We have customers who need a sensor held high above a truck for hours at a stretch. A mast won't reach, and a free-flying helicopter has to keep coming down for fuel. So I want an unmanned rotorcraft on a tether. It should lift a 50 kg payload to 200 m, keep itself level and hold its heading without a pilot. Think of about three a year.

The ground side exists, so work to it. The tether is 18 mm across and comes up on the centre line. It holds a kerosene hose, a coaxial cable, a shielded pair and 72 thin wires that also bear the pull. None of them can carry the craft's own electrical supply. At 200 m it pulls 560 N and may lean 30° from plumb; allow 1.1 kN straight down for a snatch. The payload hangs underneath and wants 28 V at 5 A plus a video line to the ground. There's a stop button on the truck. It must always cut the engine, and if the craft is aloft it still has to come down steered.

On size: no more than 8.5 m across the rotor. With the blades off it has to ride in a bay 1.8 m square and 2.1 m high, and whatever it stands on must stay within our 1.5 m round pad. Keep it under 210 kg dry so the truck's small crane can handle it. It will touch down at up to 0.5 m/s, sometimes one corner first. Crews will service it in the field, so use metric fasteners and standard bearings.

# The design

**What has to be lifted**

1. I budget 165 kg dry, but size the lift on 188 kg, which is what the pieces add up to. With 5 kg of fuel and oil, (188 + 5 + 50) kg × 9.81 + 560 N of tether = 2.9 kN.
2. The rotor is 7.5 m across and turns at 380 rpm (39.8 rad/s). At the 8.5 m limit the ideal hover power would fall from about 15 to 13 kW. But blade mass and the radius of its centre both grow, so at 380 rpm the pull on the hub would rise by (8.5/7.5)², from 52 to 67 kN. I keep the smaller rotor.

**Turning the rotor without turning the body**

3. The rotor needs about 740 N m. A shaft drive puts that torque into the body. A tail rotor would need a boom longer than the 3.75 m blade, which can't ride in a 1.8 m bay. Two opposed rotors need two heads and a gearbox of about 121:1 from a 46,000 rpm turbine. I blow compressed air out of the blade tips instead: no gearbox, and only bearing and seal drag reaches the body.
4. The price is power. The compressor takes about 112 kW, while the rotor receives 740 × 39.8 = 29 kW. Fuel comes up the tether, so I accept it.
5. A bought 115 kW gas turbine carries the compressor wheel on its own shaft. I estimate 0.8 kg/s at 2.8 bar absolute and 155 °C, leaving the tips at 400 m/s. Torque: 0.8 × (400 − 148) × 3.7 m ≈ 745 N m.
6. A vane in the turbine's exhaust, 0.86 m from the mast, holds the heading. It swings ±35° on a 12 N m servo.

**Getting air past the hinges**

7. Air rises through a fixed steel mast, 100 mm outside and 92 mm inside, into a plenum that turns with the hub. Silicone hoses arch over the hinges into the hollow spars. Between diffuser and tips the tightest place is just below the foot of the guide tube: 2,720 mm², or about 130 m/s.
8. The spar is one 6061 extrusion with the air duct and a bore for a brass nose weight. The tail behind it stays cooler, so it is split into seven sections with 1 mm gaps. A continuous tail would bow the blade as the spar grows.

**Holding 52 kN at each blade**

9. 18 kg × 1.82 m × 39.8² ≈ 52 kN. Four 42CrMo4 straps per blade carry it. Beside a bolt hole each has (32 − 12) × 4.76 = 95 mm², so the stress is 137 MPa.
10. Lag and flap pins are 25 mm, case-hardened 16MnCr5. Each end of the lag pin takes 26 kN at 18.2 mm, so bending is 309 MPa. A roller thrust bearing, 30 × 52 × 16, lets the blade feather under the pull.
11. A sprung pawl props each resting blade and flies clear as the rotor speeds up. Lag dampers and oil-damped legs are there against ground resonance.

**Steering through the mast**

12. A swashplate would need bearings round the 100 mm mast, where brake and seals already sit. I run a stick up the middle, inside a guide tube that keeps the air off it. It carries a spider above the head, and its foot needs only two 6002 bearings.
13. At mean pitch the lower link balls lie on the flap axis, so flapping hardly changes pitch.
14. I estimate 40 N m to feather a blade. On the 160 mm horn that is 250 N per link.
   - Collective: 2 × 250 = 500 N, plus about 40 N of weight, against 600 N from its actuator. The 60 N left must also cover the slider's friction. A stall would cost control of height, so this actuator must be a stronger one, sized once link force and friction are measured on a turning rotor; it will weigh and draw more.
   - Cyclic: 2 × 250 × 0.214 / 0.366 = 292 N at the stick's foot, against 600 N from each actuator.
15. Two brake plungers of 2 kN act at 92 mm radius. With friction of 0.35 they give 129 N m, for stopping a rotor that is already running down.

**Standing, landing and the tether**

16. A welded S235 cage stands on four shock struts. At 0.5 m/s a leg pushes 100 + 5 × 500 = 2,600 N. The spoke above it sees 76 N m, or 164 MPa.
17. The tether hangs from a load cell in a two-axis gimbal. Leaning 30° with the craft level, it clears the cage's eye ring by about 17 mm.

**Making three a year**

- Cage: tube sawn and coped, rings rolled or bent, TIG welded. Joints must be simple saddles and mitres.
- Floor, skins, boxes, straps: laser-cut, then bent or rolled where needed, so one thickness per piece. The straps' holes are reamed.
- Funnel and top cone: spun 5052, so fully round.
- Hub, hinges, mast, compressor: turned and milled in 42CrMo4, 7075, 6061 and titanium, with bearing seats finished in one set-up.
- Spar and trailing edge: extruded; the spar's closed duct, 2.86 m long, can't be milled. That asks for a constant section and an untwisted blade.
- Exhaust and nozzle: stainless sheet, welded.
- Bought: turbine with starter-generator, actuators, dampers, shock struts, gyros, brake, bearings, rod ends and hoses.

**Hoses and wiring**

- Kerosene runs from the tether through filter, tank and shut-off valve to the turbine. The valve closes without current.
- The generator gives 1.5 kW, or 54 A at 28 V; the bus needs 23 A at most, plus what the stronger collective actuator adds. The servos already draw 11 of the 12 A that their relays pass, so these must suit it too. Most leads end in keyed plugs in one power box.
- Nothing electrical turns with the rotor, so there is no slip ring.

**Assembly and service**

1. Weld the cage; fit legs and funnel.
2. Build the floor with tether joint, tanks, units and engine, and lower it in.
3. Add posts and cross rail.
4. Build mast, cone, hub, plenum, stick and actuators as one head; lower it on.
5. Fit the oil cooler, skins with intake elbow and exhaust, and side box.
6. Fit collar and spider, then grips, dampers, hoses, blades and links.

For transport each blade comes off at four shoulder screws and a hose clamp. Oil is filled through a hatch, and skin panels unscrew.

**Check against the brief**

- 50 kg to 200 m: not met until the collective has its stronger actuator, and then to be tested. I estimate 3.3 kN of lift against 2.9 kN. If compressor efficiency is 0.68 rather than 0.72, that falls to 3.0 kN, and a hot day cuts the payload. I must ask the buyer in what heat, and how high above sea level, it has to lift 50 kg.
- Hours aloft: not met until the turbine's shaft and the shrink fit suit the compressor wheel, and then to be tested. Fuel supply is continuous; the life of the thrust bearings under small swings is unproven. Creep and loss of strength of the 6061 spars, in air of up to 155 °C, have still to be worked out. 7075 loses strength at the wheel's temperature and could burst at 46,000 rpm, so wheel and inducer are of titanium Ti-6Al-4V, and must pass an overspeed test. Such a wheel is 1.6 times as heavy and grows less than steel when hot. The shaft's critical speed, its bearings and the shrink fit have still to be worked out for it; the model has the fit of a 7075 wheel.
- Level and heading: to be tested, including the vane's torque. The exhaust leaves about 360 mm from the intake elbow, so hot gas may be drawn in; the intake air's temperature must be measured with the engine running.
- Tether: met only with the craft level; if that tilts 5° the wrong way while the tether leans 30°, the tether touches the eye ring. So ring and funnel mouth must be made wider. The hanger's worst section has 181 mm³. It sees 104 MPa at 1.1 kN straight down and about 125 MPa at 560 N and 30°, against 235 MPa yield.
- Payload underneath: it hangs on four pairs of M6 bolts under the drum's rim. Its socket is wired for 28 V at 5 A and a video pair; supply and picture are to be tested.
- Stop: not met until its wiring is changed and the collective has its stronger actuator, which a descent without power needs as well, and then to be tested. It shuts the fuel valve, and the servos stay live while any leg reads fully out. The button feeds one pair of the tether; if that breaks, it can't cut the engine, so the engine relay needs a second way to trip. If only one leg were sensed and it touched first, steering would die with three still in the air. So all four have a switch, in parallel on one line. If that line goes dead in flight, the autopilot warns the ground, but a stop would then cut the steering. A second line or another sign of flight must keep the servos live; neither is in the model yet. One dead switch or a break between two legs doesn't show in flight, as the others hold the line up. So before a flight, with the craft standing, the crew holds a magnet to each switch in turn and checks that the line comes up. The descent without power is unproven. The vane then has no exhaust to hold the heading with, so steering while the body turns must be worked out.
- Rotor within 8.5 m: met, 7.5 m.
- Bay: met, 1.55 m of 1.8 m over exhaust and cage, and under 1.85 m of 2.1 m high at any control position.
- Pad: met, 1.33 m of 1.5 m over the lower ring.
- Under 210 kg dry: 165 kg budgeted, 188 kg by adding up; to be weighed.
- Landing at 0.5 m/s: to be drop-tested, also one corner first. Ground resonance must be tested with it.
- Metric fasteners, standard bearings: met, with ISO threads and bearings 71820, 81206, 6002 and HN2520.

**Next**

1. Work out shaft, bearings and shrink fit for the titanium wheel, and spin it.
2. Measure the control forces on a turning rotor, with the craft held down, then choose the stronger actuator and bring it into the model, which still has the 600 N one.
3. Do the sums and tests that the check leaves open, and only then release it: they, the wheel's shaft and fit, the stronger actuator, the wider eye ring and the stop's wiring hold that up.

design.py (build123d, millimetres) builds the pieces and their assembly, and ends with product, the parts list, where each made piece names the folder of its shop programs. Its other words: bodies: what moves as one, the first standing still; joins: how the copies of a body hold; joints: a tree, each at 0 in the pose drawn; stops: copies that meet at the end of a range; loops: pins that close a linkage; springs: their two ends; cables: drawn only; order: each copy with the way it comes from, and how far; show: about six seconds of the product at work; slings: cloth or cord fast to two bodies; yearly: how many are made in a year; spec: the ratings, loads, sizes and flows of such a product; drives: what moves each axis; tools: tool points with their payload; balances: it walks, flies, swims or balances. Part 1 of 5:

FILE: design.py
import functools
import math

from build123d import *
from build123d.topology import SkipClean


# ---- Landing cage: welded steel tube. A tube is (outside diameter, wall); a ring is (radius, height).
LOW_RING, MID_RING, EYE_RING = (650, 50), (530, 230), (140, 230)
LOW_TUBE, MID_TUBE, STRUT_TUBE, RIB_TUBE, SPOKE_TUBE = (31.75, 1.2), (25.4, 1.2), (22.225, 1.2), (19.05, 1.2), (19.05, 2.4)
STRUTS, LEGS, LEG_AZ = 8, 4, 45
WELD_GAP = 0.12
STRUT_TOP_R, RIB_TOP_R = 358, 324
CAGE_FLANGE_T, CAGE_FLANGE_IN, CAGE_LOBE = 2.66, 345, (311, 44)
GUSSET_T, GUSSET_BASE, GUSSET_RISE = 1.52, 150, 130
LEG_R, LEG_D, LEG_TOP, LEG_BOLT_Z = 498, 28, 215, 195
LEG_CASE_D, LEG_ROD_D, LEG_PISTON, LEG_TRAVEL, LEG_MOUTH = 34, 18, (24, 127, 8), 30, 56  # shock struts, drawn fully out; piston: diameter, height, length
SOCKET_TUBE, SOCKET_Z = (31.75, 1.6), (170, 228)
FOOT_D, FOOT_H = 30, 20
LANDED_Z, LANDED_SCREWS, LANDED_PAD, LANDED_LEAD = 131, (15, 29), 24, (328, 33)  # the lead's place in the floor is radius and azimuth
FUNNEL_T, FUNNEL_TOP_R, FUNNEL_MOUTH = 1.21, 305, (137, 246)  # the lip ends behind the eye ring, which guides the tether
PAYLOAD_AZS, PAYLOAD_PITCH = (0, 90, 180, 270), 48

# ---- Drum: floor, posts, top ring, cone and skins.
DRUM_R, SKIN_T, DRUM_TOP = 375, 0.91, 1200
FLOOR_Z, FLOOR_T, FRAME_R = 448, 4.76, 373.5
POSTS, POST_AZ, POST_W, POST_T, POST_FACE_R = 6, 22.5, 25.4, 15.875, 373.85
TOP_RING_T, TOP_RING_IN = 6.35, 328
RIM_BOLT_R = 360
SKIN_ROWS, SKIN_SCREW_OFF, SKIN_GAP = (500, 720, 940, 1155), 6.5, 0.5
BEAM, BEAM_X, BEAM_L, BEAM_BOLT_Y = (38.1, 3.175), 95, 690, 265
RAIL_H, RAIL_AZ, RAIL_SCREWS = 44.45, 82.5, 22
CONE_T, CONE_Z, CONE_FLAT_R, CONE_SKIRT = 2.66, 1430, 104, (337, 1235)
CLAMP_T, CLAMP_RING_R, CLEAT_W, CLEAT_IN = 6.35, 102, 80, 347  # they clamp the cone's flat and its rim right up to the bends
VENT_D, VENT_Z, VENT_AZ, VENT_PITCH, VENTS = 38, 987, 284, 11, 5
VENT_SLOT, VENT_SLOT_AZ = (70, 12), 213
COWL, COWL_AZ, COWL_FOOT = (40, 135, 25), 355, 22  # over a sixth vent: width, height, depth
GUARD_AZ, GUARD_TOP, GUARD_HOLE, GUARD_HOLES = (290, 335), 1275, 36, 4
HATCH, HATCH_T, HATCH_AZ, HATCH_Z, HATCH_SCREWS = (70, 84), 1.52, 284, 760, 66
STAY_AZ, STAY_ROWS = 314.5, (546, 624, 702, 780)
OIL_HATCH, OIL_HATCH_Z, OIL_HATCH_HOLE, OIL_HATCH_SCREWS = (102, 120), 880, 84, 102  # in front of the oil filler
OIL_HOSE_IN, HARNESS_IN = (0, 1100), (14.5, 795)  # azimuth and height of the grommets in the skin
SERVO_LEAD_IN, BREAKER_IN, PAYLOAD_IN = (170, 845), (151, 500), (168, 490)

# ---- Intake elbow, exhaust and yaw nozzle.
ELBOW_AZ, ELBOW_Z, ELBOW_TUBE, ELBOW_R, ELBOW_TURN, ELBOW_JOINTS = 225, 640, (215.9, 1.6), 150, 135, 5
ELBOW_START, ELBOW_BEND_AT, ELBOW_TAIL = 350, 472, 60
COLLAR_D, COLLAR_T, COLLAR_PCD, COLLAR_SCREWS = 262, 1.21, 241, 8
ENGINE_Z, EXHAUST_D, EXHAUST_T, EXHAUST_X = 695, 200, 0.76, (-305, -760)
EXHAUST_SLIT = (3, 30)
NOZZLE_L, NOZZLE_W, NOZZLE_H, NOZZLE_T = 125, 224, 228, 1.21
WINDOW, WINDOW_PITCH, WINDOWS = (27, 190), 35, 3
VANE_X, VANE_L, VANE_T, VANE_BAR, VANE_SHAFT, VANE_FLAT, VANE_SCREWS, VANE_SWING = 102, 92, 1.9, 12.7, 10, 4, 140, 35
PAD, PAD_T, PAD_SCREWS = (76, 60), 6.35, [(-38, -18), (-38, 18)]
SHIELD, SHIELD_T, SHIELD_SPACER = (106, 76), 0.76, 8
BRACE_T, BRACE_W = 3.04, 25

# ---- Turbine and rotor compressor, from the output face along the shaft
ENGINE_X, ENGINE_L, ENGINE_FOOT, ENGINE_PCD = 116, 456, 150, 110
ENGINE_FEET = [(BEAM_X, -100), (BEAM_X, 100), (-BEAM_X, 0)]
CASING_H, CASING_FLOOR, CASING_WALL, COVER_T = 76, 8, 14, 6.35
SCROLL = [(45, 97), (90, 103), (135, 109), (180, 115), (225, 121), (270, 127), (315, 133), (360, 139)]  # angle, radius
OUTLET_X, OUTLET_Y, OUTLET_Z, OUTLET_D, DIFFUSER_L, DIFFUSER_CUFF = 112, 100, 40, 54, 150, 44
IMPELLER_R, IMPELLER_Z, IMPELLER_H, IMPELLER_DISC, EYE_R, VANES, IMPELLER_VANE = 85, 9, 46, 4, 51, 12, 2.5
WHEEL_HUB_R, WHEEL_HUB_BEND, WHEEL_HUB_SLOPE, VANE_FILLET = 24, 42, 6, 4
WHEEL_BORE, WHEEL_SPIGOT, WHEEL_KEY, WHEEL_PIN, WHEEL_PIN_PCD = 20, (28, 5), 14, (4, 12), 34
INDUCER_H, INDUCER_STRAIGHT, INDUCER_NOSE, INDUCER_WRAP, INDUCER_FILLET = 15, 3, 3, 12, 3.5
SHROUD_R, SHROUD_PCD, SHROUD_FLANGE, BELL, TIP_GAP = 92, 200, 12.5, 22, 1
SCREEN_T, SCREEN_SLOT, SCREEN_PITCH = 2.28, 7, 9.5
DUCT_TUBE, DUCT_KNEE, DUCT_MITRE, DUCT_Z, SLEEVE_L, SLEEVE_T = (76.2, 1.6), 98, 22.5, 1373, 90, 4

# ---- Mast and air chest, from the cone's top
CHEST_BOTTOM, CHEST_BORE, CHEST_PCD, CHEST_FLANGE_T, BASE_PCD = -114, 132, 148, 8, 176
NECK_D, COLLAR_SEAT, BASE_FLANGE, MAST_PIN_Z, MAST_PIN_AZS = 134, 27, (101, 14), 33.5, (60, 240)
MAST_D, MAST_BORE, MAST_NUT_D, MAST_NUT_H, MAST_NUT_PCD = 100, 92, 116, 27, 107.5
LOCK_T, LOCK_TAB, LOCK_SLOT, LOCK_HOLES = 1.21, 8, 5, 24
ROTARY_SEAL, GUIDE_SEAL, GUIDE_BAND = (2.25, 3.6), (1.75, 2.4), (1.55, 9.7)  # radial room and width of each groove
MAIN_BEARING = (100, 125, 13)  # 71820
BRAKE_AZ, BRAKE_SCREWS, PICKUP_AZ, DISC_R, DISC_T, CAP_H, BRAKE_GAP = 337.5, 10, 112.5, 100, 3.42, 24, 1

# ---- Rotor head, from the middle of the hub.
ROTOR_R, ROTOR_AZ, HUB_Z, DROOP, PITCH, FEATHER = 3750, -11, 1560, 2.5, 7, 18
HUB_D, HUB_H, HUB_PCD, HUB_SCREWS, HUB_PLATE_T, HUB_SPIGOT = 160, 80, 146, 6, 12.7, 132
HUB_WAIST, HUB_FLANGE, HUB_LOBE, SHIM_T = 133, 10, 36, 0.5
LAG_R, FLAP_R, LAG_SWING, FLAP_LIMITS, LAG_STOP = 104, 142, 4, (-11, 15), 28  # flapping counts from level
HINGE_PIN, PIN_HEAD, HINGE_CUP, HINGE_WASHER, END_PLAY = 25, (34, 6), (32, 20), (26, 44, 1.5), 0.3  # needle bearings HN2520
BLOCK_W, THROAT, FORK_EAR, FORK_H, FORK_BACK, FORK_TAIL = 44, 27, 13, 52, 45, 26
CHIN_X, CHIN_Z = (4, 46), (-39, -64)  # the part of the hinge block that carries the droop pawl
PAWL_AT, PAWL_T, PAWL_SWING, PAWL_FINGER, PAWL_ARM, PAWL_HUB, PAWL_WEIGHT = (35, -50), 12.7, 50, 10, 12, 18, (22, 32)  # weight: diameter, arm
PAWL_ANCHOR, PAWL_POST, PAWL_PIN, SPRING_Y = (-8, -8), (0, -38), 4, 26  # the spring's two pins, from the pivot
SPRING_WIRE, SPRING_D, SPRING_COILS, SPRING_FREE = 0.7, 6, 22, 25.5  # the free length is inside the hooks
DAMPER_X, DAMPER_Y, DAMPER_PIN, DAMPER_LOBE, DAMPER_BALL = -28, 100, 12, 14, (22.2, 16)  # ball: diameter, width
STUD_ROOT, STUD_FILLET = 22, 4  # the damper's stud, where it leaves the flap pin's head
SPINDLE_D, THRUST_X, SPINDLE_NUT = 30, 127, (50, 6, 38, 26)  # nut: flange's diameter and thickness, body's diameter, length
GRIP_X, GRIP_R, GRIP_W, GRIP_LUG, TONGUE_T = (47, 122, 150, 196), (26, 35), 148, 32, 16  # x: start, end of the wings, end of the cup, end of the tongues
CAP_PCD, GRIP_CAP = 61, (4, 46, 28)  # flange's thickness, dome's diameter, length
STRAP_T, STRAP_END, STRAP_WAIST, STRAP_HOLE, STRAP_EDGE, GRIP_BOLTS, ROOT_BOLTS = 4.76, 32, 24, 12, 15, (144, 178), (414, 450)  # shoulder screws ISO 7379
HORN_Y, HORN_H, HORN_BASE, HORN_BOLTS = 160, 25.4, 12, (74, 106)
PLENUM_D, PLENUM_H, PLENUM_TOP, PLENUM_FLANGE = 130, 94, 12, 8
STUB_TUBE, STUB_RISE, STUB_AT, STUB_L, HOSE_BEAD = (50.8, 1.6), 30, (62, 54), 54, (0.8, 6)
HOSE_T, HOSE_LAP, HOSE_BENDS = 3, 28, (110, 150)

# ---- Roller thrust bearing 81206, which holds a blade against 52 kN of centrifugal force
THRUST_BORE, THRUST_OD, THRUST_H, THRUST_ROLLER, THRUST_ROLLERS = 30, 52, 16, 7.5, 12

# ---- Blade, along its span from the flap hinge; the leading edge points to -y.
CHORD, THICKNESS, NOSE_Y, FLAT_Y, SPAR_BACK = 200, 0.18, -48, 24, 48  # NACA 0018, straight behind FLAT_Y
DUCT_H, DUCT_W, DUCT_Y, SPAR_CORNER = 27, 76, 7.5, 8
NOSE_ROD, NOSE_ROD_Y, SLIDE_GAP = 12.7, -39.3, 0.25  # the rod brings the blade's centre of gravity forward; the gap is for glue
BLADE_SKIN_T, GLUE, EDGE_HALF, EDGE_W, BLADE_RIB_T = 0.46, 0.1, 1.2, 12, 3.04
POCKETS, POCKET_GAP = 7, 1  # the cold tail is in sections, so that the hot spar grows without bowing
SLEEVE_X, SLEEVE_H, SLEEVE_NECK, SLEEVE_STEP, SLEEVE_TONGUE = (480, 590), 60, (112, 52), 516, (396, 36)  # tongue: where it starts, height
SPAR_X, SPAR_BOLTS, SPAR_BOLT_Y, ROOT_WAY = 498, (526, 550, 574), 10, (80, 46)
ROOT_PLATE_T, ROOT_PLATE_W, ROOT_SCREWS, ROOT_PIPE_X = 4.76, 104, (90, 44), 362
TIP_L, TONGUE_L, CHANNEL_W, CHANNEL_H, JET_H, JET_Y, JET_L = 250, 50, 60, 22, 17.5, 72, 10
TIP_SCREWS, TIP_PINS, TIP_PIN = (20, 70, 130), (-38, -14), (5, 35)

# ---- Pitch control: a spider on a stick that turns with the rotor.
SPIDER_Z, SPIDER_H, SPIDER_BOSS, SPIDER_END, STICK_COLLAR = 1780, 25.4, 40, 16, (44, 32)
STICK_D, GIMBAL_Z, STICK_FOOT_Z, STICK_JOINT, TILT, COLLECTIVE = 19.05, 1595, 1229, -280, 8, 21
STICK_BOSS, STICK_TAPER, STICK_FLATS, JOINT_PIN = 28, (20, 125), (17, 14), 18  # flats: across, long
STICK_RECESS, STICK_FLARE, STICK_FILLET = 20, (11, 3, 30), 1.5  # the shoulder inside the collar; flare: cone's length, land, radius
GUIDE_TUBE, GUIDE_BOTTOM, GUIDE_BORE = (63.5, 3.175), 1485, (58, 157)
SLIDER_D, SLIDER_BORE, SLIDER_Z, GIMBAL_RING = 57.9, 47, (-37, 25), (31.6, 44, 14)
BALL_W, SPACER_L, LINK_FLATS, LINK_SHORT = 12, 4, 14.287, 28
FOOT_BEARING, FOOT_BLOCK, FOOT_BOSS, FOOT_SCREWS, FOOT_LUG_X, FOOT_LUG_T, FOOT_CAP_Z = (15, 32, 9), 44, 28, 33, 41, 9.9, (-24, -42)  # 6002
BALL_TO_HEX, BALL_TO_SEAT, ACTUATOR_L, ACTUATOR_CASE, STROKE = 20, 15, 200, 146, 52
ANCHOR, ANCHOR_SCREWS, CYCLIC_AZ, FORK_SWING = (15.875, 44.45, 40), 28, (180, 90), 15

# ---- Tether joint
TETHER_D, TETHER_Z, TETHER_SWING = 18, 395, 30
TETHER_BLOCK, TETHER_FRAME, TETHER_WINDOW, FRAME_T = (63.5, 25.4), (116, 88), (92, 64), 19.05
HANGER_T, HANGER_W, HANGER_BOLTS, SOCKET_D, LOAD_CELL, SENSOR_SCREWS = 4.76, 84, 60, 35, (58, 16), 30

# ---- Tanks, fuel parts, gyros and battery: places on the floor
TANK_TUBE, TANK_H, TANK_BASE, TANK_LID, STAY_W, TANK_SCREWS, FUEL_TANK_AZ = (101.6, 1.6), 350, 20, 10, 34.925, 50, 46
VALVE_AT, FILTER_AT, GYRO_AT, RATE_GYRO_AT, UNIT_SCREWS = (200, 55), (200, -55), (-195, 185), (-205, -150), 30
REGULATOR, REGULATOR_AT = (60, 90, 50), (-165, -228)
BATTERY, BATTERY_Y, BATTERY_STRAP = (130, 151, 94), 205, (40, 1.52, 24)
COOLER, COOLER_AZ, COOLER_SEAT, COOLER_SCREWS, COOLER_FAN = (100, 200, 68), 310, 215, 70, (60, 38)

# ---- Electronics boxes: (length, width, depth, where the lid's sides end), and their boards.
BOX_T, BOX_BEND, BOX_LAP = 1.52, 1.6, 20
SIDE_BOX, SIDE_BOX_Z, SIDE_BOX_SCREWS, PLUG_AT = (345, 200, 182, 30), 578, 5, (-55, 37)  # the lid stops short of the back, to clear the brake's ram
SADDLE_W, SADDLE_T, SADDLE_WAIST, SADDLE_SCREWS = 180, 19.05, 8, 160
POWER_BOX, POWER_BOX_Y, POWER_BOX_SCREWS, POWER_BOX_BOLTS, POWER_GROMMET_Y = (146, 180, 80, 25), -228, 2, 120, 40
AUTOPILOT_BOARD, POWER_BOARD, BOARD_T, BOARD_INSET, STANDOFF = (160, 120), (110, 150), 1.6, 5, 10
AUTOPILOT_X, SOCKET_H = 30, 10
POWER_SOCKETS = {
    "bus": (-32, 66), "yaw vane": (-46, 10), "pitch": (-32, 10), "roll": (-18, 10), "collective": (-4, 10), "payload": (12, 10), "fans": (27, 10), "brake": (37, 10), "fuel valve": (47, 10),
    "turbine": (43, -14), "generator": (43, -26), "vertical gyro": (-45, -38), "rate gyro": (-30, -38), "tether": (-11, -38), "pickup": (10, -38), "landed": (24, -38),
    "load cell": (-45, -52), "roll angle": (28, -52), "pitch angle": (43, -52), "harness": (0, -66),
}
AUTOPILOT_SOCKETS = {"harness": (50, 30), "compass": (-60, 0)}

# ---- Sizes that follow from those above.
CAGE_TOP = FLOOR_Z - FUNNEL_T - CAGE_FLANGE_T
DECK = FLOOR_Z + FLOOR_T
POST_R, POST_L = POST_FACE_R - POST_T / 2, DRUM_TOP - TOP_RING_T - DECK
POST_AZS = [POST_AZ + k * 360 / POSTS for k in range(POSTS)]
RIM_AZS = [az + 180 / POSTS for az in POST_AZS]
PANELS = {"Front panel": (POST_AZS[4], 2), "Left panel": (POST_AZS[2], 2), "Rear panel": (POST_AZS[0], 1)}  # first post, bays
BEAM_FACE = DECK + BEAM[1]
MOUNT_L = ENGINE_Z - ENGINE_FOOT - BEAM_FACE
DUCT_R = math.hypot(ENGINE_X + OUTLET_Z, OUTLET_X)
DUCT_AZ = math.degrees(math.atan2(OUTLET_X, ENGINE_X + OUTLET_Z))
SLEEVE_Z = ENGINE_Z + OUTLET_Y + DIFFUSER_L + 5
INDUCER_Z = IMPELLER_Z + IMPELLER_H
WHEEL_TOP = INDUCER_Z + INDUCER_H + INDUCER_NOSE
HUB_TOP = HUB_H / 2 + HUB_PLATE_T
HUB_AZS = [(k + 0.5) * 360 / HUB_SCREWS for k in range(HUB_SCREWS)]
DISC_Z = HUB_Z - HUB_TOP - CAP_H - DISC_T
FORK_GAP = BLOCK_W + 2 * HINGE_WASHER[2] + END_PLAY
FORK_W = FORK_GAP + 2 * FORK_EAR
TONGUE_IN = GRIP_W / 2 - TONGUE_T
STRAP_FACE, STRAP_BACK = GRIP_W / 2 + STRAP_T, TONGUE_IN - STRAP_T
TIP_X = ROTOR_R - FLAP_R - TIP_L
SKIN_X = SLEEVE_X[1] + 4
POCKET_PITCH = (TIP_X - SKIN_X) / POCKETS
POCKET_L = POCKET_PITCH - POCKET_GAP
EDGE_Y = NOSE_Y + CHORD
SPIDER_R, SPIDER_AZ = math.hypot(FLAP_R, HORN_Y), -math.degrees(math.atan2(HORN_Y, FLAP_R))
BALL_STANDS = BALL_W / 2 + SPACER_L
ACTUATOR_SPAN = ACTUATOR_L + 2 * BALL_TO_SEAT
CYCLIC_BALL_R = FOOT_BOSS + BALL_TO_HEX
ANCHOR_R = CYCLIC_BALL_R + ACTUATOR_SPAN + BALL_TO_HEX
COLLECTIVE_BALL_Z = STICK_FOOT_Z + FOOT_CAP_Z[1] - BALL_TO_HEX
RAIL_Z = COLLECTIVE_BALL_Z - ACTUATOR_SPAN - BALL_TO_HEX - RAIL_H / 2
HANGER_X = TETHER_FRAME[0] / 2 + 0.3
TANK_R = DRUM_R - SKIN_T - 0.05 - STAY_W - TANK_TUBE[0] / 2

# ---- ISO metric fasteners: coarse pitch, clearance hole, and (head diameter, height, key) by thread.
COARSE = {3: 0.5, 4: 0.7, 5: 0.8, 6: 1, 8: 1.25, 10: 1.5, 12: 1.75, 16: 2}
CLEAR = {3: 3.4, 4: 4.5, 5: 5.5, 6: 6.6, 8: 9, 10: 11}
CAP_HEAD = {3: (5.5, 3, 2.5), 4: (7, 4, 3), 5: (8.5, 5, 4), 6: (10, 6, 5), 8: (13, 8, 6), 10: (16, 10, 8)}
CLINCH = {4: (5.4, 7.9, 2), 6: (8.7, 11, 4)}  # hole, body's diameter, height
BUTTON_HEAD = {4: (7.6, 2.2, 2.5), 5: (9.5, 2.75, 3), 6: (10.5, 3.3, 4)}
LOCK_NUT = {4: (7, 3.2, 5), 6: (10, 5.2, 7), 8: (13, 6.8, 9.2), 12: (18, 10.8, 14.4)}  # flats, hexagon, height

UP = (Align.CENTER, Align.CENTER, Align.MIN)
DOWN = (Align.CENTER, Align.CENTER, Align.MAX)
CUT = Mode.SUBTRACT
X, Y, Z = Vector(1, 0, 0), Vector(0, 1, 0), Vector(0, 0, 1)
FLIP = Rot(180, 0, 0)


# ================================================================ sketches and features that many pieces share
def sin(degrees):
    return math.sin(math.radians(degrees))


def cos(degrees):
    return math.cos(math.radians(degrees))


def tan(degrees):
    return math.tan(math.radians(degrees))


def polar(r, az, *z):
    return (r * cos(az), r * sin(az), *z)


def facing(point, way):
    """The place at a point whose z axis looks that way."""
    return Plane(origin=point, z_dir=way).location


def radial(az, r, z=0, side=0):
    """The place at radius r whose z axis looks outward, with x level and y up."""
    return Rot(0, 0, az) * Plane(origin=(r, side, z), x_dir=Y, z_dir=X).location


def circle_of(pcd, azimuths, z=0):
    return [Pos(*polar(pcd / 2, az, z)) for az in azimuths]


def spaced(count, first=0):
    return [first + k * 360 / count for k in range(count)]


def grid(dx, dy, z=0):
    return [Pos(i * dx / 2, j * dy / 2, z) for i in (-1, 1) for j in (-1, 1)]


def outline(*corners, plane=Plane.XY, edge=fillet):
    """A closed sketch through corners; a third number is that corner's radius (or chamfer)."""
    with BuildSketch(plane) as sketch:
        with BuildLine():
            Polyline([c[:2] for c in corners], close=True)
        make_face()
        for c in corners:
            if len(c) > 2:
                edge(min(sketch.vertices(), key=lambda v: math.dist((v.X, v.Y), c[:2])), c[2])
    return sketch.sketch


def half_section(*corners):
    """Half the section of a round piece: (radius, z), and a chamfer if a third number follows."""
    return outline(*corners, plane=Plane.XZ, edge=chamfer)


def ring_section(bore, outside, z0, z1, edge=0.5):
    return half_section((bore / 2, z0, edge), (outside / 2, z0, edge), (outside / 2, z1, edge), (bore / 2, z1, edge))


def tube_section(tube, plane=Plane.XY):
    with BuildSketch(plane) as sketch:
        Circle(tube[0] / 2)
        Circle(tube[0] / 2 - tube[1], mode=CUT)
    return sketch.sketch


def sheet_section(corners, t, radius, plane=Plane.XZ):
    """The section of sheet that lies to the left of a line through corners, bent with this inside radius."""
    points = [Vector(c) for c in corners]
    ways = [(b - a).normalized() for a, b in zip(points, points[1:])]
    lefts = [Z.cross(way) for way in ways]
    near, far = [corners[0]], [tuple(points[0] + lefts[0] * t)[:2]]
    for point, a, b, way in zip(points[1:], lefts, lefts[1:], ways[1:]):
        turns_left = a.dot(way) > 0
        near.append((point.X, point.Y, radius + t * turns_left))
        far.append((*tuple(point + (a + b) * (t / (1 + a.dot(b))))[:2], radius + t * (not turns_left)))
    return outline(*near, corners[-1], tuple(points[-1] + lefts[-1] * t)[:2], *far[::-1], plane=plane)


def drill(d, depth, *places):
    """Holes that go down from each place."""
    with Locations(*places):
        Cylinder(d / 2, depth, align=DOWN, mode=CUT)


def spot(d, depth, *places):
    """Shallow blind holes that end in the drill's point."""
    drill(d, depth, *places)
    with Locations(*[place * Pos(0, 0, -depth) for place in places]):
        Cone(0, d / 2, 0.3 * d, align=DOWN, mode=CUT)


def tap(d, depth, *places, pitch=None):
    """Blind tapped holes: the thread, and three pitches of core hole under it."""
    pitch = pitch or COARSE[d]
    drill(d, depth, *places)
    drill(round(d - pitch + 0.01, 1), depth + 3 * pitch, *places)


def countersink(d, *places):
    """Seats for ISO 10642 heads that lie flush with each place."""
    with Locations(*[place * Pos(0, 0, 1) for place in places]):
        Cone(d / 2, 1.12 * d + 1, 0.62 * d + 1, align=DOWN, mode=CUT)


def blend(radius, r, z):
    """Rounds the corner of a turned piece that lies at r and z."""
    fillet(min(edges().filter_by(GeomType.CIRCLE), key=lambda e: math.dist((e.radius, e.arc_center.Z), (r, z))), radius)


def hexagon(flats, z):
    with BuildSketch(Plane.XY.offset(z)) as sketch:
        RegularPolygon(flats / 2, 6, major_radius=False)
    return sketch.sketch


# ================================================================ landing cage
def hoop(ring, tube, degrees=360):
    """A ring of tube, bay by bay from strut to strut."""
    section, bay = tube_section(tube, Plane.XZ.shift_origin((ring[0], 0, 0))), 360 // STRUTS
    with SkipClean(), BuildPart() as piece:
        for az in range(0, degrees, bay):
            revolve(Rot(0, 0, az) * section, Axis.Z, bay, clean=False)
    return piece.part


def make_lower_ring():
    return hoop(LOW_RING, LOW_TUBE)


def make_middle_ring():
    return hoop(MID_RING, MID_TUBE)


def make_eye_ring_half():
    return hoop(EYE_RING, MID_TUBE, 180)  # too tight to roll in one


def slope(a, b):
    return math.degrees(math.atan2(b[1] - a[1], b[0] - a[0]))


def cage_member(az, a, b):
    """The place of a tube that runs from a to b, (radius, height): x along it, z level."""
    return Rot(0, 0, az) * Plane.XZ.location * Pos(*a) * Rot(0, 0, slope(a, b))


def fishmouth(tube, mate):
    """How far from the mate's axis a coped tube ends, and the radius of its cope."""
    r = mate[0] / 2 + WELD_GAP
    return round(math.sqrt(r * r - (tube[0] / 2 - tube[1] / 2) ** 2), 1), r


def make_lower_strut():
    length = math.dist(LOW_RING, MID_RING)
    (start, low), (end, mid) = fishmouth(STRUT_TUBE, LOW_TUBE), fishmouth(STRUT_TUBE, MID_TUBE)
    with BuildPart() as strut:
        extrude(tube_section(STRUT_TUBE, Plane.YZ.offset(start)), length - start - end)
        Cylinder(low, 40, mode=CUT)
        with Locations((length, 0)):
            Cylinder(mid, 40, mode=CUT)
    return strut.part


def mitred_strut(tube, ring, top_r):
    """A tube that is coped to a ring and mitred to lie under the cage flange."""
    top, (start, cope) = (top_r, CAGE_TOP), fishmouth(tube, MID_TUBE)
    length, rise = math.dist(ring, top), slope(ring, top)
    with BuildPart() as strut:
        extrude(tube_section(tube, Plane.YZ.offset(start)), length + 20)
        Cylinder(cope, 40, mode=CUT)
        split(bisect_by=Plane((length, 0, 0), z_dir=(sin(rise), cos(rise), 0)), keep=Keep.BOTTOM)
    return strut.part


def make_upper_strut():
    return mitred_strut(STRUT_TUBE, MID_RING, STRUT_TOP_R)


def make_funnel_rib():
    return mitred_strut(RIB_TUBE, EYE_RING, RIB_TOP_R)


SPOKE_L = MID_RING[0] - EYE_RING[0]


def spoke_copes():
    """At each end of a spoke, the room for the ring and for the tube that rises from it."""
    beside = [(0, slope(EYE_RING, (RIB_TOP_R, CAGE_TOP)), RIB_TUBE), (SPOKE_L, slope(MID_RING, (STRUT_TOP_R, CAGE_TOP)), STRUT_TUBE)]
    with BuildSketch() as copes:
        for x, rise, tube in beside:
            with Locations(Pos(x, 0) * Rot(0, 0, rise)):
                Circle(fishmouth(SPOKE_TUBE, MID_TUBE)[1])
                Rectangle(80, tube[0] + 2 * WELD_GAP, align=(Align.MIN, Align.CENTER))
    return copes.sketch


def make_spoke():
    start = fishmouth(SPOKE_TUBE, MID_TUBE)[0]
    with BuildPart() as spoke:
        extrude(tube_section(SPOKE_TUBE, Plane.YZ.offset(start)), SPOKE_L - 2 * start)
        extrude(spoke_copes(), 20, both=True, mode=CUT)
    return spoke.part


# The payload hangs under the drum's rim on four pairs of M6 bolts, one pair astride every other strut.
PAYLOAD_BOLTS = [Rot(0, 0, az) * Pos(RIM_BOLT_R, side * PAYLOAD_PITCH / 2) for az in PAYLOAD_AZS for side in (-1, 1)]
LEAD_HOLE, LEAD_PLACE = 12, Pos(*polar(*LANDED_LEAD))


def make_cage_flange():
    with BuildPart() as flange:
        with BuildSketch() as plan:
            Circle(DRUM_R)
            Circle(CAGE_FLANGE_IN, mode=CUT)
            with PolarLocations(CAGE_LOBE[0] + 25, STRUTS):
                RectangleRounded(50, CAGE_LOBE[1], 8)
            fillet([v for v in plan.vertices() if abs(math.hypot(v.X, v.Y) - CAGE_FLANGE_IN) < 0.01], 8)
        extrude(amount=CAGE_FLANGE_T)
        rim_holes(CAGE_FLANGE_T, CLEAR[6])
        drill(CLEAR[6], CAGE_FLANGE_T, *[Pos(0, 0, CAGE_FLANGE_T) * p for p in PAYLOAD_BOLTS])
    return flange.part


def rim_holes(top, between):
    """The holes that floor, rings, funnel and cone share: one at each post and one between."""
    drill(CLEAR[8], 8, *circle_of(2 * POST_R, POST_AZS, top))
    drill(between, 8, *circle_of(2 * RIM_BOLT_R, RIM_AZS, top))


def gusset_plane(az, side):
    """The plane through a lower strut and a chord of the lower ring, and the strut's angle to that chord."""
    foot = Vector(polar(LOW_RING[0], az, LOW_RING[1]))
    along = Vector(polar(MID_RING[0], az, MID_RING[1])) - foot
    chord = Vector(polar(LOW_RING[0], az + side * math.degrees(GUSSET_BASE / LOW_RING[0]), LOW_RING[1])) - foot
    return Plane(foot, x_dir=chord, z_dir=chord.cross(along)), chord.get_angle(along)


def make_gusset():
    lean, strut, ring = gusset_plane(0, 1)[1], STRUT_TUBE[0] / 2 + WELD_GAP, LOW_TUBE[0] / 2 + WELD_GAP
    sag = GUSSET_BASE**2 / 8 / LOW_RING[0] * -cos(slope(LOW_RING, MID_RING))
    on_strut = lambda y: (strut / sin(lean) + y / tan(lean), y)
    with BuildPart() as gusset:
        with BuildSketch():
            with BuildLine():
                ThreePointArc((30, ring - 0.64 * sag), (GUSSET_BASE / 2, ring - sag), (GUSSET_BASE, ring))
                Polyline((GUSSET_BASE, ring), (GUSSET_BASE, ring + 8), (on_strut(GUSSET_RISE)[0] + 8, GUSSET_RISE), on_strut(GUSSET_RISE), on_strut(30), (30, ring - 0.64 * sag))
            make_face()
        extrude(amount=GUSSET_T / 2, both=True)
    return gusset.part


def make_leg_socket():
    with BuildPart() as socket:
        extrude(tube_section(SOCKET_TUBE), SOCKET_Z[1] - SOCKET_Z[0])
        drill(SPOKE_TUBE[0] + 2 * WELD_GAP, 40, facing((20, 0, MID_RING[1] - SOCKET_Z[0]), X))
        drill(6.1, 40, facing((20, 0, LEG_BOLT_Z - SOCKET_Z[0]), X))
    return socket.part


FUNNEL_LINE = [(FUNNEL_MOUTH[0] - 14, FUNNEL_MOUTH[1] - FLOOR_Z), (FUNNEL_MOUTH[0], FUNNEL_MOUTH[1] - FLOOR_Z), (FUNNEL_TOP_R + 2, 0), (FRAME_R, 0)]
CONE_LINE = [(NECK_D / 2 + 0.5, 0), (CONE_FLAT_R, 0), (CONE_SKIRT[0], CONE_SKIRT[1] - CONE_Z), (CONE_SKIRT[0] + 2, DRUM_TOP - CONE_Z), (FRAME_R, DRUM_TOP - CONE_Z)]
SPIN_RADIUS = 5


def make_funnel():
    with BuildPart() as funnel:
        revolve(sheet_section(FUNNEL_LINE[::-1], FUNNEL_T, SPIN_RADIUS), Axis.Z)
        rim_holes(0, CLEAR[6])
        drill(CLEAR[6], FUNNEL_T, *PAYLOAD_BOLTS)
        drill(LEAD_HOLE, FUNNEL_T, LEAD_PLACE)
    return funnel.part


# ================================================================ frame
def floor_pair(at, az=90, pitch=UNIT_SCREWS):
    """The two screw places of a unit that stands on the floor."""
    return [Pos(*at) * Pos(*polar(side * pitch / 2, az)) for side in (-1, 1)]


BEAM_BOLTS = [Pos(0, y) for y in (-BEAM_BOLT_Y, BEAM_BOLT_Y, -HANGER_BOLTS / 2, HANGER_BOLTS / 2)]
TANK_BOLTS = [p for az in (STAY_AZ, FUEL_TANK_AZ) for p in floor_pair(polar(TANK_R, az), az + 90, TANK_SCREWS)]
UNIT_BOLTS = [p for at in (VALVE_AT, FILTER_AT, GYRO_AT, RATE_GYRO_AT, REGULATOR_AT) for p in floor_pair(at)]
FLOOR_TAPS = floor_pair((0, BATTERY_Y), 90, BATTERY[1] + BATTERY_STRAP[2] + 6) + floor_pair((0, POWER_BOX_Y), 0, POWER_BOX_BOLTS + 6)


def make_floor():
    top = Pos(0, 0, FLOOR_T)
    with BuildPart() as floor:
        with BuildSketch():
            Circle(FRAME_R)
            RectangleRounded(120, 200, 40, mode=CUT)  # the tether comes up here
            with Locations((-235, 20)):
                Circle(95, mode=CUT)
            with Locations((285, 0)):
                RectangleRounded(70, 200, 30, mode=CUT)
        extrude(amount=FLOOR_T)
        rim_holes(FLOOR_T, CLEAR[6])
        drill(CLEAR[8], FLOOR_T, *[top * Pos(x, 0) * p for x in (-BEAM_X, BEAM_X) for p in BEAM_BOLTS])
        drill(CLEAR[10], FLOOR_T, *[top * Pos(*at) for at in ENGINE_FEET])
        drill(CLEAR[6], FLOOR_T, *[top * p for p in TANK_BOLTS + UNIT_BOLTS])
        drill(4, FLOOR_T, *[top * p for p in FLOOR_TAPS])
        drill(CLINCH[6][0], FLOOR_T, *[top * p for p in PAYLOAD_BOLTS])
        drill(LEAD_HOLE, FLOOR_T, top * LEAD_PLACE)
    return floor.part


def make_floor_beam():
    """A channel that lies on its web, so that its bolts clamp solid metal."""
    size, wall = BEAM
    with BuildPart() as beam:
        Box(size, BEAM_L, size, align=UP)
        with Locations((0, 0, wall)):
            Box(size - 2 * wall, BEAM_L, size, align=UP, mode=CUT)
        drill(CLEAR[8], wall, *[Pos(0, 0, wall) * p for p in BEAM_BOLTS])
        drill(CLEAR[10], wall, *[Pos(0, y, wall) for _, y in ENGINE_FEET])
    return beam.part


def post(rail):
    with BuildPart() as piece:
        Box(POST_T, POST_W, POST_L, align=UP)
        tap(8, 24, Pos(0, 0, POST_L), FLIP)
        drill(4, POST_T, *[radial(0, POST_T / 2, z - DECK, side * SKIN_SCREW_OFF) for z in SKIN_ROWS for side in (-1, 1)])
        if rail:
            seats = [radial(0, POST_T / 2, RAIL_Z - DECK + side * RAIL_SCREWS / 2) for side in (-1, 1)]
            drill(CLEAR[6], POST_T, *seats)
            drill(11, 6.5, *seats)
    return piece.part


def make_post():
    return post(rail=False)


def make_rail_post():
    return post(rail=True)


def make_cross_rail():
    half = POST_FACE_R - POST_T
    with BuildPart() as rail:
        Box(2 * half, POST_T, RAIL_H)
        tap(6, 18, *[radial(az, half, side * RAIL_SCREWS / 2) for az in (0, 180) for side in (-1, 1)])
        tap(10, 16, Pos(0, 0, RAIL_H / 2))
        drill(25, POST_T, *[facing((side * x, POST_T / 2, 0), Y) for x in range(50, 320, 42) for side in (-1, 1)])
    return rail.part


ANCHOR_BOLTS = [Rot(0, 0, az) * Pos(ANCHOR_R + ANCHOR[0] / 2, side * ANCHOR_SCREWS / 2) for az in CYCLIC_AZ for side in (-1, 1)]


def make_top_ring():
    with BuildPart() as ring:
        with BuildSketch():
            Circle(FRAME_R)
            Circle(TOP_RING_IN, mode=CUT)
            for az in CYCLIC_AZ:
                add(Rot(0, 0, az) * outline((340, -80), (340, 80), (ANCHOR_R - 4, 28, 10), (ANCHOR_R - 4, -28, 10)))
        extrude(amount=-TOP_RING_T)
        rim_holes(0, 6)
        drill(CLEAR[6], TOP_RING_T, *ANCHOR_BOLTS)
    return ring.part


def on_cone(az, down):
    """The place on the cone's outside, so far down its slope: x points downhill."""
    fall = -slope(CONE_LINE[1], CONE_LINE[2])
    return Rot(0, 0, az) * Pos(CONE_FLAT_R, 0, 0) * Rot(0, fall, 0) * Pos(down, 0, CONE_T)


BRAKE_BOLTS = circle_of(BASE_PCD, (BRAKE_AZ - BRAKE_SCREWS, BRAKE_AZ + BRAKE_SCREWS))
BRAKE_LEAD, PICKUP = circle_of(BASE_PCD, (BRAKE_AZ, PICKUP_AZ))
COOLER_BOLTS = [on_cone(COOLER_AZ, COOLER_SEAT + side * COOLER_SCREWS / 2) for side in (-1, 1)]


def make_top_cone():
    top = Pos(0, 0, CONE_T)
    with BuildPart() as cone:
        revolve(sheet_section(CONE_LINE, CONE_T, SPIN_RADIUS), Axis.Z)
        rim_holes(DRUM_TOP - CONE_Z + CONE_T, CLEAR[6])
        drill(CLEAR[6], 4, *[top * p for p in circle_of(BASE_PCD, spaced(8)) + BRAKE_BOLTS + [BRAKE_LEAD]], *COOLER_BOLTS)
        drill(9, 4, top * PICKUP)
        drill(20, 4, on_cone(COOLER_AZ, COOLER_SEAT))  # oil return and the fans' lead
    return cone.part


def make_clamp_ring():
    top = Pos(0, 0, CLAMP_T)
    with BuildPart() as ring:
        extrude(tube_section((2 * CLAMP_RING_R, CLAMP_RING_R - CONE_LINE[0][0])), CLAMP_T)
        drill(CLEAR[6], CLAMP_T, *[top * p for p in circle_of(BASE_PCD, spaced(8)) + BRAKE_BOLTS + [BRAKE_LEAD]])
        drill(9, CLAMP_T, top * PICKUP)
    return ring.part


def make_rim_cleat():
    half = arc_degrees(CLEAT_W / 2)
    with BuildPart() as cleat:
        extrude(shell_section(-half, half, CLEAT_IN, FRAME_R - CLEAT_IN, 0), CLAMP_T, dir=Z)
        fillet(cleat.edges().filter_by(Axis.Z), 5)
        drill(CLEAR[8], CLAMP_T, Pos(POST_R, 0, CLAMP_T))
    return cleat.part


# ================================================================ skins
def arc_degrees(mm):
    return math.degrees(mm / DRUM_R)


def shell_section(first, last, inner, t, z):
    with BuildSketch(Plane.XY.offset(z)) as sketch:
        with BuildLine():
            for r in (inner, inner + t):
                ThreePointArc(polar(r, first), polar(r, (first + last) / 2), polar(r, last))
            for az in (first, last):
                Line(polar(inner, az), polar(inner + t, az))
        make_face()
    return sketch.sketch


def panel_screws(first, bays):
    """A column of screws on each post under a panel; the side box hangs on the same posts."""
    columns = [(first + k * 360 / POSTS, -1 if k == bays else 1) for k in range(bays + 1)]
    return [radial(az, DRUM_R, z, side * SKIN_SCREW_OFF) for az, side in columns for z in SKIN_ROWS]


def panel_sheet(name, top=DRUM_TOP):
    first, bays = PANELS[name]
    extrude(shell_section(first + arc_degrees(SKIN_GAP), first + bays * 360 / POSTS - arc_degrees(SKIN_GAP), DRUM_R - SKIN_T, SKIN_T, FLOOR_Z), top - FLOOR_Z, dir=Z)
    drill(CLEAR[4], 2, *panel_screws(first, bays))


def on_skin(az, z, out=0.0, across=0.0):
    return radial(az + arc_degrees(across), DRUM_R + out, z)


HATCH_BOLTS = [on_skin(HATCH_AZ, HATCH_Z + side * HATCH_SCREWS / 2, HATCH_T) for side in (-1, 1)]
OIL_HATCH_BOLTS = [on_skin(STAY_AZ, OIL_HATCH_Z + side * OIL_HATCH_SCREWS / 2, HATCH_T) for side in (-1, 1)]
COWL_AT = on_skin(COWL_AZ, VENT_Z)
COWL_BOLTS = [on_skin(COWL_AZ, VENT_Z, HATCH_T, side * (COWL[0] + COWL_FOOT) / 2) for side in (-1, 1)]
COLLAR_BOLTS = [on_skin(ELBOW_AZ, ELBOW_Z + COLLAR_PCD / 2 * sin(a), COLLAR_T, COLLAR_PCD / 2 * cos(a)) for a in spaced(COLLAR_SCREWS, 180 / COLLAR_SCREWS)]


def make_front_panel():
    guard_pitch = (GUARD_AZ[1] - GUARD_AZ[0]) / GUARD_HOLES
    with BuildPart() as panel:
        panel_sheet("Front panel", GUARD_TOP)
        extrude(shell_section(GUARD_AZ[1], GUARD_AZ[0] + 360, DRUM_R - 10, 20, DRUM_TOP), 100, dir=Z, mode=CUT)  # leaves the guard of the oil cooler
        drill(GUARD_HOLE, 4, *[on_skin(GUARD_AZ[0] + (k + 0.5) * guard_pitch, (DRUM_TOP + GUARD_TOP) / 2) for k in range(GUARD_HOLES)])
        drill(VENT_D, 4, *[on_skin(VENT_AZ + k * VENT_PITCH, VENT_Z) for k in range(VENTS)])
        drill(46, 4, on_skin(HATCH_AZ, HATCH_Z))
        drill(OIL_HATCH_HOLE, 8, on_skin(STAY_AZ, OIL_HATCH_Z))
        drill(30, 4, COWL_AT)
        drill(CLINCH[4][0], 4, *HATCH_BOLTS, *OIL_HATCH_BOLTS, *COWL_BOLTS)
        drill(CLEAR[6], 2, *[on_skin(STAY_AZ, z) for z in STAY_ROWS])
        drill(30, 4, on_skin(*OIL_HOSE_IN), on_skin(*HARNESS_IN))
    return panel.part


def make_left_panel():
    with BuildPart() as panel:
        panel_sheet("Left panel")
        drill(ELBOW_TUBE[0] + 6, 40, on_skin(ELBOW_AZ, ELBOW_Z))
        drill(EXHAUST_D + 20, 40, on_skin(180, ENGINE_Z))
        drill(CLEAR[4], 4, *COLLAR_BOLTS)
        drill(30, 4, on_skin(*SERVO_LEAD_IN))
        drill(12.5, 4, on_skin(*BREAKER_IN))
        drill(16.5, 4, on_skin(*PAYLOAD_IN))
        with BuildSketch(on_skin(VENT_SLOT_AZ, VENT_Z)):
            SlotOverall(*VENT_SLOT)
        extrude(amount=-6, mode=CUT)
    return panel.part


def make_rear_panel():
    with BuildPart() as panel:
        panel_sheet("Rear panel")
    return panel.part


def hatch_plate(size, az, z, bolts):
    half = arc_degrees(size[0] / 2)
    with BuildPart() as hatch:
        extrude(shell_section(az - half, az + half, DRUM_R, HATCH_T, z - size[1] / 2), size[1], dir=Z)
        fillet(hatch.edges().filter_by(lambda e: abs(e.length - HATCH_T) < 0.01), 10)
        drill(CLEAR[4], 3, *bolts)
    return hatch.part


def make_hatch():
    return hatch_plate(HATCH, HATCH_AZ, HATCH_Z, HATCH_BOLTS)


def make_oil_hatch():
    return hatch_plate(OIL_HATCH, STAY_AZ, OIL_HATCH_Z, OIL_HATCH_BOLTS)


def make_vent_cowl():
    """A hat section, open above and below; its feet lie tangent to the skin."""
    _, height, depth = COWL
    seats = [COWL_AT.inverse() * bolt for bolt in COWL_BOLTS]
    heel, toe = ((seats[1] * Pos(side * COWL_FOOT / 2, 0, -HATCH_T)).position for side in (-1, 1))
    half = [(heel.X, depth - HATCH_T), (heel.X, heel.Z), (toe.X, toe.Z)]
    with BuildPart() as cowl:
        extrude(sheet_section([(-x, z) for x, z in half[::-1]] + half, HATCH_T, BOX_BEND), height / 2, both=True)
        drill(CLEAR[4], HATCH_T, *seats)
    return cowl.part


def make_elbow_collar():
    with BuildPart() as collar:
        extrude(shell_section(ELBOW_AZ - 25, ELBOW_AZ + 25, DRUM_R, COLLAR_T, ELBOW_Z - COLLAR_D), 2 * COLLAR_D, dir=Z)
        with Locations(on_skin(ELBOW_AZ, ELBOW_Z)):
            Cylinder(COLLAR_D / 2, 80, mode=Mode.INTERSECT)
            Cylinder(ELBOW_TUBE[0] / 2 + WELD_GAP, 80, mode=CUT)
        drill(CLEAR[4], 4, *COLLAR_BOLTS)
    return collar.part


# ================================================================ intake elbow
ELBOW_MITRE = ELBOW_TURN / ELBOW_JOINTS / 2
ELBOW_HALF = ELBOW_R * tan(ELBOW_MITRE)
ELBOW_LENGTHS = [ELBOW_BEND_AT - ELBOW_START + ELBOW_HALF, *[2 * ELBOW_HALF] * (ELBOW_JOINTS - 1), ELBOW_HALF + ELBOW_TAIL]


def mitred_tube(tube, length, start, end):
    """A length of tube along z, with mitres that shorten its +x side."""
    with BuildPart() as segment:
        extrude(tube_section(tube, Plane.XY.offset(-40)), length + 80)
        split(bisect_by=Plane.XY.rotated((0, -start, 0)), keep=Keep.TOP)
        split(bisect_by=Plane((0, 0, length), z_dir=(sin(end), 0, cos(end))), keep=Keep.BOTTOM)
    return segment.part


def make_elbow_neck():
    return mitred_tube(ELBOW_TUBE, ELBOW_LENGTHS[0], 0, ELBOW_MITRE)


def make_elbow_gore():
    return mitred_tube(ELBOW_TUBE, ELBOW_LENGTHS[1], ELBOW_MITRE, ELBOW_MITRE)


def make_elbow_mouth():
    return mitred_tube(ELBOW_TUBE, ELBOW_LENGTHS[-1], ELBOW_MITRE, 0)


# ================================================================ exhaust and yaw nozzle; x points downstream from the box's entry
def make_exhaust_pipe():
    with BuildPart() as pipe:
        extrude(tube_section((EXHAUST_D + 2 * EXHAUST_T, EXHAUST_T)), EXHAUST_X[0] - EXHAUST_X[1])
        with BuildSketch(Plane.XZ):  # slits, so that the clamp draws the pipe onto the turbine
            SlotOverall(2 * EXHAUST_SLIT[1], EXHAUST_SLIT[0], rotation=90)
        extrude(amount=EXHAUST_D, both=True, mode=CUT)
    return pipe.part


def make_nozzle_frame():
    h = NOZZLE_H / 2
    with BuildPart() as frame:
        extrude(sheet_section([(NOZZLE_L, h), (0, h), (0, -h), (NOZZLE_L, -h)], NOZZLE_T, NOZZLE_T + 0.3), NOZZLE_W / 2, both=True)
        drill(EXHAUST_D - 2, 2, facing((0, 0, 0), -X))
        drill(18, NOZZLE_H, Pos(VANE_X, 0, h))
    return frame.part


WINDOW_XS = [VANE_X - k * WINDOW_PITCH for k in range(WINDOWS)]


def make_nozzle_cap():
    w, start = NOZZLE_W / 2 - 2, NOZZLE_T + 1.6
    with BuildPart() as cap:
        section = sheet_section([(start, -w), (NOZZLE_L - 1, -w), (NOZZLE_L - 1, w), (start, w)], NOZZLE_T, NOZZLE_T + 0.3, Plane.XY)
        extrude(section, NOZZLE_H / 2 - NOZZLE_T, both=True)
        with BuildSketch(Plane.XZ):
            with Locations(*[(x, 0) for x in WINDOW_XS]):
                RectangleRounded(*WINDOW, 5)
        extrude(amount=NOZZLE_W, both=True, mode=CUT)
    return cap.part


def make_vane_pad():
    with BuildPart() as pad:
        with BuildSketch():
            with Locations((18 - PAD[0] / 2, 0)):
                RectangleRounded(*PAD, 6)
        extrude(amount=PAD_T)
        drill(15.98, PAD_T, Pos(0, 0, PAD_T))
        drill(5, PAD_T, *[Pos(*at, PAD_T) for at in PAD_SCREWS])
    return pad.part


def make_heat_shield():
    with BuildPart() as shield:
        with BuildSketch():
            with Locations((26 - SHIELD[0] / 2, 0)):
                RectangleRounded(*SHIELD, 8)
        extrude(amount=SHIELD_T)
        drill(14, SHIELD_T, Pos(0, 0, SHIELD_T))
        drill(CLEAR[5], SHIELD_T, *[Pos(*at, SHIELD_T) for at in PAD_SCREWS])
    return shield.part


VANE_H, VANE_SHOULDER = NOZZLE_H - 2 * NOZZLE_T - 3, NOZZLE_H / 2 + PAD_T - 7.6  # the shoulders stand 0.6 off the bushes
SERVO_LIFT = PAD_T + 2 * SHIELD_SPACER + SHIELD_T
VANE_TOP = NOZZLE_H / 2 + SERVO_LIFT + 12
VANE_BOLTS = [facing((0, VANE_FLAT + VANE_T, side * VANE_SCREWS / 2), Y) for side in (-1, 1)]


def make_vane_shaft():
    r, low = VANE_SHAFT / 2 - 0.04, -NOZZLE_H / 2 - PAD_T - 4
    bar, end = VANE_BAR / 2, VANE_SHOULDER
    with BuildPart() as shaft:
        revolve(half_section((0, low), (r, low, 0.5), (r, -end), (bar, -end), (bar, end), (r, end), (r, VANE_TOP, 0.5), (0, VANE_TOP)), Axis.Z)
        for z, length in ((0, 2 * end + 2), (VANE_TOP, 28)):  # flats for the vane and the servo
            with Locations((0, VANE_FLAT + 2, z)):
                Box(14, 4, length, mode=CUT)
        drill(4, 14, *VANE_BOLTS)
    return shaft.part


def make_yaw_vane():
    with BuildPart() as vane:
        with BuildSketch(Plane.XZ.offset(-VANE_FLAT)):
            with Locations((8 - VANE_L / 2, 0)):
                RectangleRounded(VANE_L + 16, VANE_H, 2)
        extrude(amount=-VANE_T)
        drill(CLEAR[4], VANE_T, *VANE_BOLTS)
    return vane.part


BRACE_FOOT = Vector(polar(RIM_BOLT_R, RIM_AZS[2], CAGE_TOP))
BRACE_HEAD = Vector(EXHAUST_X[1] - VANE_X - PAD_SCREWS[0][0], PAD_SCREWS[1][1], ENGINE_Z - NOZZLE_H / 2 - PAD_T)
BRACE_RUN, BRACE_RISE = math.hypot(*tuple(BRACE_HEAD - BRACE_FOOT)[:2]), BRACE_HEAD.Z - BRACE_FOOT.Z
BRACE_LINE = [(BRACE_RUN + 12, BRACE_RISE), (BRACE_RUN - 30, BRACE_RISE), (30, 0), (-12, 0)]


def make_nozzle_brace():
    with BuildPart() as brace:
        extrude(sheet_section(BRACE_LINE, BRACE_T, 4), BRACE_W / 2, both=True)
        drill(CLEAR[6], BRACE_T, Pos(0, 0, 0))
        drill(CLEAR[5], BRACE_T, Pos(BRACE_RUN, 0, BRACE_RISE))
    return brace.part

# ================================================================ rotor compressor; z along the turbine's shaft, y up
COVER_BOLTS = [Pos(*polar(r + CASING_WALL / 2, az)) for az, r in SCROLL[1:]] + [Pos(OUTLET_X + OUTLET_D / 2 + CASING_WALL / 2, 60), Pos(62, 88)]
COVER_SEATS = [p * Pos(0, 0, -0.2) for p in COVER_BOLTS]


def scroll_wall(wall):
    """The scroll as arcs, each through three of its points, pushed out by wall."""
    points = [polar(r + wall, az) for az, r in SCROLL[1:]]
    return [Edge.make_three_point_arc(*points[k : k + 3]) for k in (0, 2, 4)]


def casing_outline():
    right, top = SCROLL[-1][1] + CASING_WALL, SCROLL[1][1] + CASING_WALL
    with BuildSketch() as sketch:
        with BuildLine():
            add(scroll_wall(CASING_WALL))
            FilletPolyline((right, 0), (right, OUTLET_Y), (56, OUTLET_Y), (30, top - 3), (0, top), radius=11)
        make_face()
    return sketch.sketch


def make_compressor_casing():
    left, right, top = OUTLET_X - OUTLET_D / 2, OUTLET_X + OUTLET_D / 2, OUTLET_Y - 12
    tongue = polar(SCROLL[0][1] - 1, 33)
    with BuildPart() as casing:
        extrude(casing_outline(), CASING_H)
        with BuildSketch(Plane.XY.offset(CASING_FLOOR)):
            with BuildLine():
                add(scroll_wall(0))
                FilletPolyline((right, 0), (right, top), (left, top), (left, tongue[1]), radius=11)
                Line((left, tongue[1]), tongue)
                ThreePointArc(tongue, polar(SCROLL[0][1] + 2, 60), polar(SCROLL[1][1], SCROLL[1][0]))
            make_face()
        extrude(amount=CASING_H, mode=CUT)
        drill(OUTLET_D, 24, facing((OUTLET_X, OUTLET_Y, OUTLET_Z), Y))
        drill(60, CASING_FLOOR, Pos(0, 0, CASING_FLOOR))  # the turbine's pilot
        drill(CLEAR[6], CASING_FLOOR, *circle_of(ENGINE_PCD, spaced(6), CASING_FLOOR))
        countersink(6, *circle_of(ENGINE_PCD, spaced(6), CASING_FLOOR - 0.2))
        tap(5, 13, *[Pos(0, 0, CASING_H) * p for p in COVER_BOLTS])
    return casing.part


def make_compressor_cover():
    with BuildPart() as cover:
        extrude(casing_outline(), -COVER_T, dir=Z)
        drill(2 * SHROUD_R + 0.3, COVER_T, Pos(0, 0, 0))
        drill(CLEAR[5], COVER_T, *COVER_BOLTS)
        countersink(5, *COVER_SEATS)
        drill(5, COVER_T, *circle_of(SHROUD_PCD, spaced(6, 20)))
    return cover.part


def hub_section():
    """The body of the impeller, whose face turns the air from along the shaft to outward."""
    rim, top = IMPELLER_R + 10, IMPELLER_H + 10
    floor = lambda r: (r, IMPELLER_DISC + (IMPELLER_R - r) * tan(WHEEL_HUB_SLOPE))
    return outline((0, -1), (rim, -1), floor(rim), (*floor(WHEEL_HUB_R), WHEEL_HUB_BEND), (WHEEL_HUB_R, top), (0, top), plane=Plane.XZ)


def impeller_passage():
    gap = 180 / VANES
    root, reach = IMPELLER_VANE / 2 / sin(gap), IMPELLER_R + 4
    with BuildPart() as passage:
        extrude(outline((root, 0), (reach, -(reach - root) * tan(gap)), (reach, (reach - root) * tan(gap))), IMPELLER_H + 4, dir=Z)
        revolve(Rot(0, 0, 180) * hub_section(), Axis.Z, mode=CUT)
        fillet([e for e in passage.edges() if abs(e.center().Y) > 1 and e.center().X < reach - 1 and e.center().Z < IMPELLER_H + 3], VANE_FILLET)
    return Rot(0, 0, gap) * passage.part


WHEEL_PINS = circle_of(WHEEL_PIN_PCD, (90, 270))


def make_impeller():
    """Shrunk on the shaft, with a plain bore. Its spigot is meant to grow into the shaft's cup at speed, and keep it centred, but the fit is still that of a 7075 wheel; two pins from the inducer drive it."""
    passage = impeller_passage()
    with BuildPart() as impeller:
        with BuildSketch(Plane.XZ):
            Rectangle(IMPELLER_R, IMPELLER_H, align=Align.MIN)
            with Locations((IMPELLER_R, IMPELLER_H)):
                Circle(IMPELLER_R - EYE_R, mode=CUT)
        revolve(axis=Axis.Z)
        with PolarLocations(0, VANES):
            add(passage, mode=CUT)
        revolve(half_section((0, 0), (0, -WHEEL_SPIGOT[1]), (WHEEL_SPIGOT[0] / 2, -WHEEL_SPIGOT[1], 0.5), (WHEEL_SPIGOT[0] / 2, 0)), Axis.Z)
        drill(WHEEL_BORE, IMPELLER_H + WHEEL_SPIGOT[1], Pos(0, 0, IMPELLER_H))
        spot(WHEEL_PIN[0] - 0.02, WHEEL_PIN[1] / 2, *[Pos(0, 0, IMPELLER_H) * p for p in WHEEL_PINS])
    return impeller.part


def inducer_twist(z):
    """The vanes curl forward until their edges meet the air at 60 degrees."""
    return INDUCER_WRAP * (max(0, z - INDUCER_STRAIGHT) / (INDUCER_H - INDUCER_STRAIGHT)) ** 2


def inducer_section():
    with BuildSketch() as star:
        Circle(WHEEL_HUB_R)
        with PolarLocations(0, VANES):
            Rectangle(EYE_R + 8, IMPELLER_VANE, align=(Align.MIN, Align.CENTER))
        fillet([v for v in star.vertices() if abs(math.hypot(v.X, v.Y) - WHEEL_HUB_R) < 0.01], INDUCER_FILLET)
    return star.sketch


def inducer_blank():
    top, nose = INDUCER_H + INDUCER_NOSE, WHEEL_HUB_R - 1
    return half_section((WHEEL_BORE / 2, 0), (EYE_R, 0), (EYE_R, INDUCER_H), (nose, INDUCER_H), (nose, top, 1), (WHEEL_BORE / 2, top))


def make_inducer():
    star, rise = inducer_section(), (INDUCER_H - INDUCER_STRAIGHT) / 4
    with BuildPart() as inducer:
        loft([Pos(0, 0, z) * Rot(0, 0, inducer_twist(z)) * star for z in (INDUCER_STRAIGHT + k * rise for k in range(5))])
        extrude(star, INDUCER_STRAIGHT)
        with Locations((0, 0, INDUCER_H)):
            Cylinder(WHEEL_HUB_R - 0.5, INDUCER_NOSE, align=UP)
        revolve(inducer_blank(), Axis.Z, mode=Mode.INTERSECT)
        Box(12.8, 6, INDUCER_H + INDUCER_NOSE, align=(Align.MIN, Align.CENTER, Align.MIN), mode=CUT)  # keyway, DIN 6885
        spot(WHEEL_PIN[0] + 0.03, WHEEL_PIN[1] / 2 + 1, *[p * FLIP for p in WHEEL_PINS])
    return inducer.part


def make_shroud():
    bend, throat, face = IMPELLER_R - EYE_R - TIP_GAP, EYE_R + TIP_GAP, CASING_H + COVER_T
    mouth, rim = face + SHROUD_FLANGE, SHROUD_PCD / 2 + 7
    with BuildPart() as shroud:
        with BuildSketch(Plane.XZ):
            with BuildLine():
                RadiusArc((IMPELLER_R, INDUCER_Z - bend), (throat, INDUCER_Z), bend)
                Line((throat, INDUCER_Z), (throat, mouth - BELL))
                RadiusArc((throat, mouth - BELL), (throat + BELL, mouth), BELL)
                Polyline((throat + BELL, mouth), (rim, mouth), (rim, face), (SHROUD_R, face),
                         (SHROUD_R, INDUCER_Z - bend + 1), (SHROUD_R - 1, INDUCER_Z - bend), (IMPELLER_R, INDUCER_Z - bend))
            make_face()
        revolve(axis=Axis.Z)
        drill(CLEAR[5], SHROUD_FLANGE, *circle_of(SHROUD_PCD, spaced(6, 20), mouth))
    return shroud.part
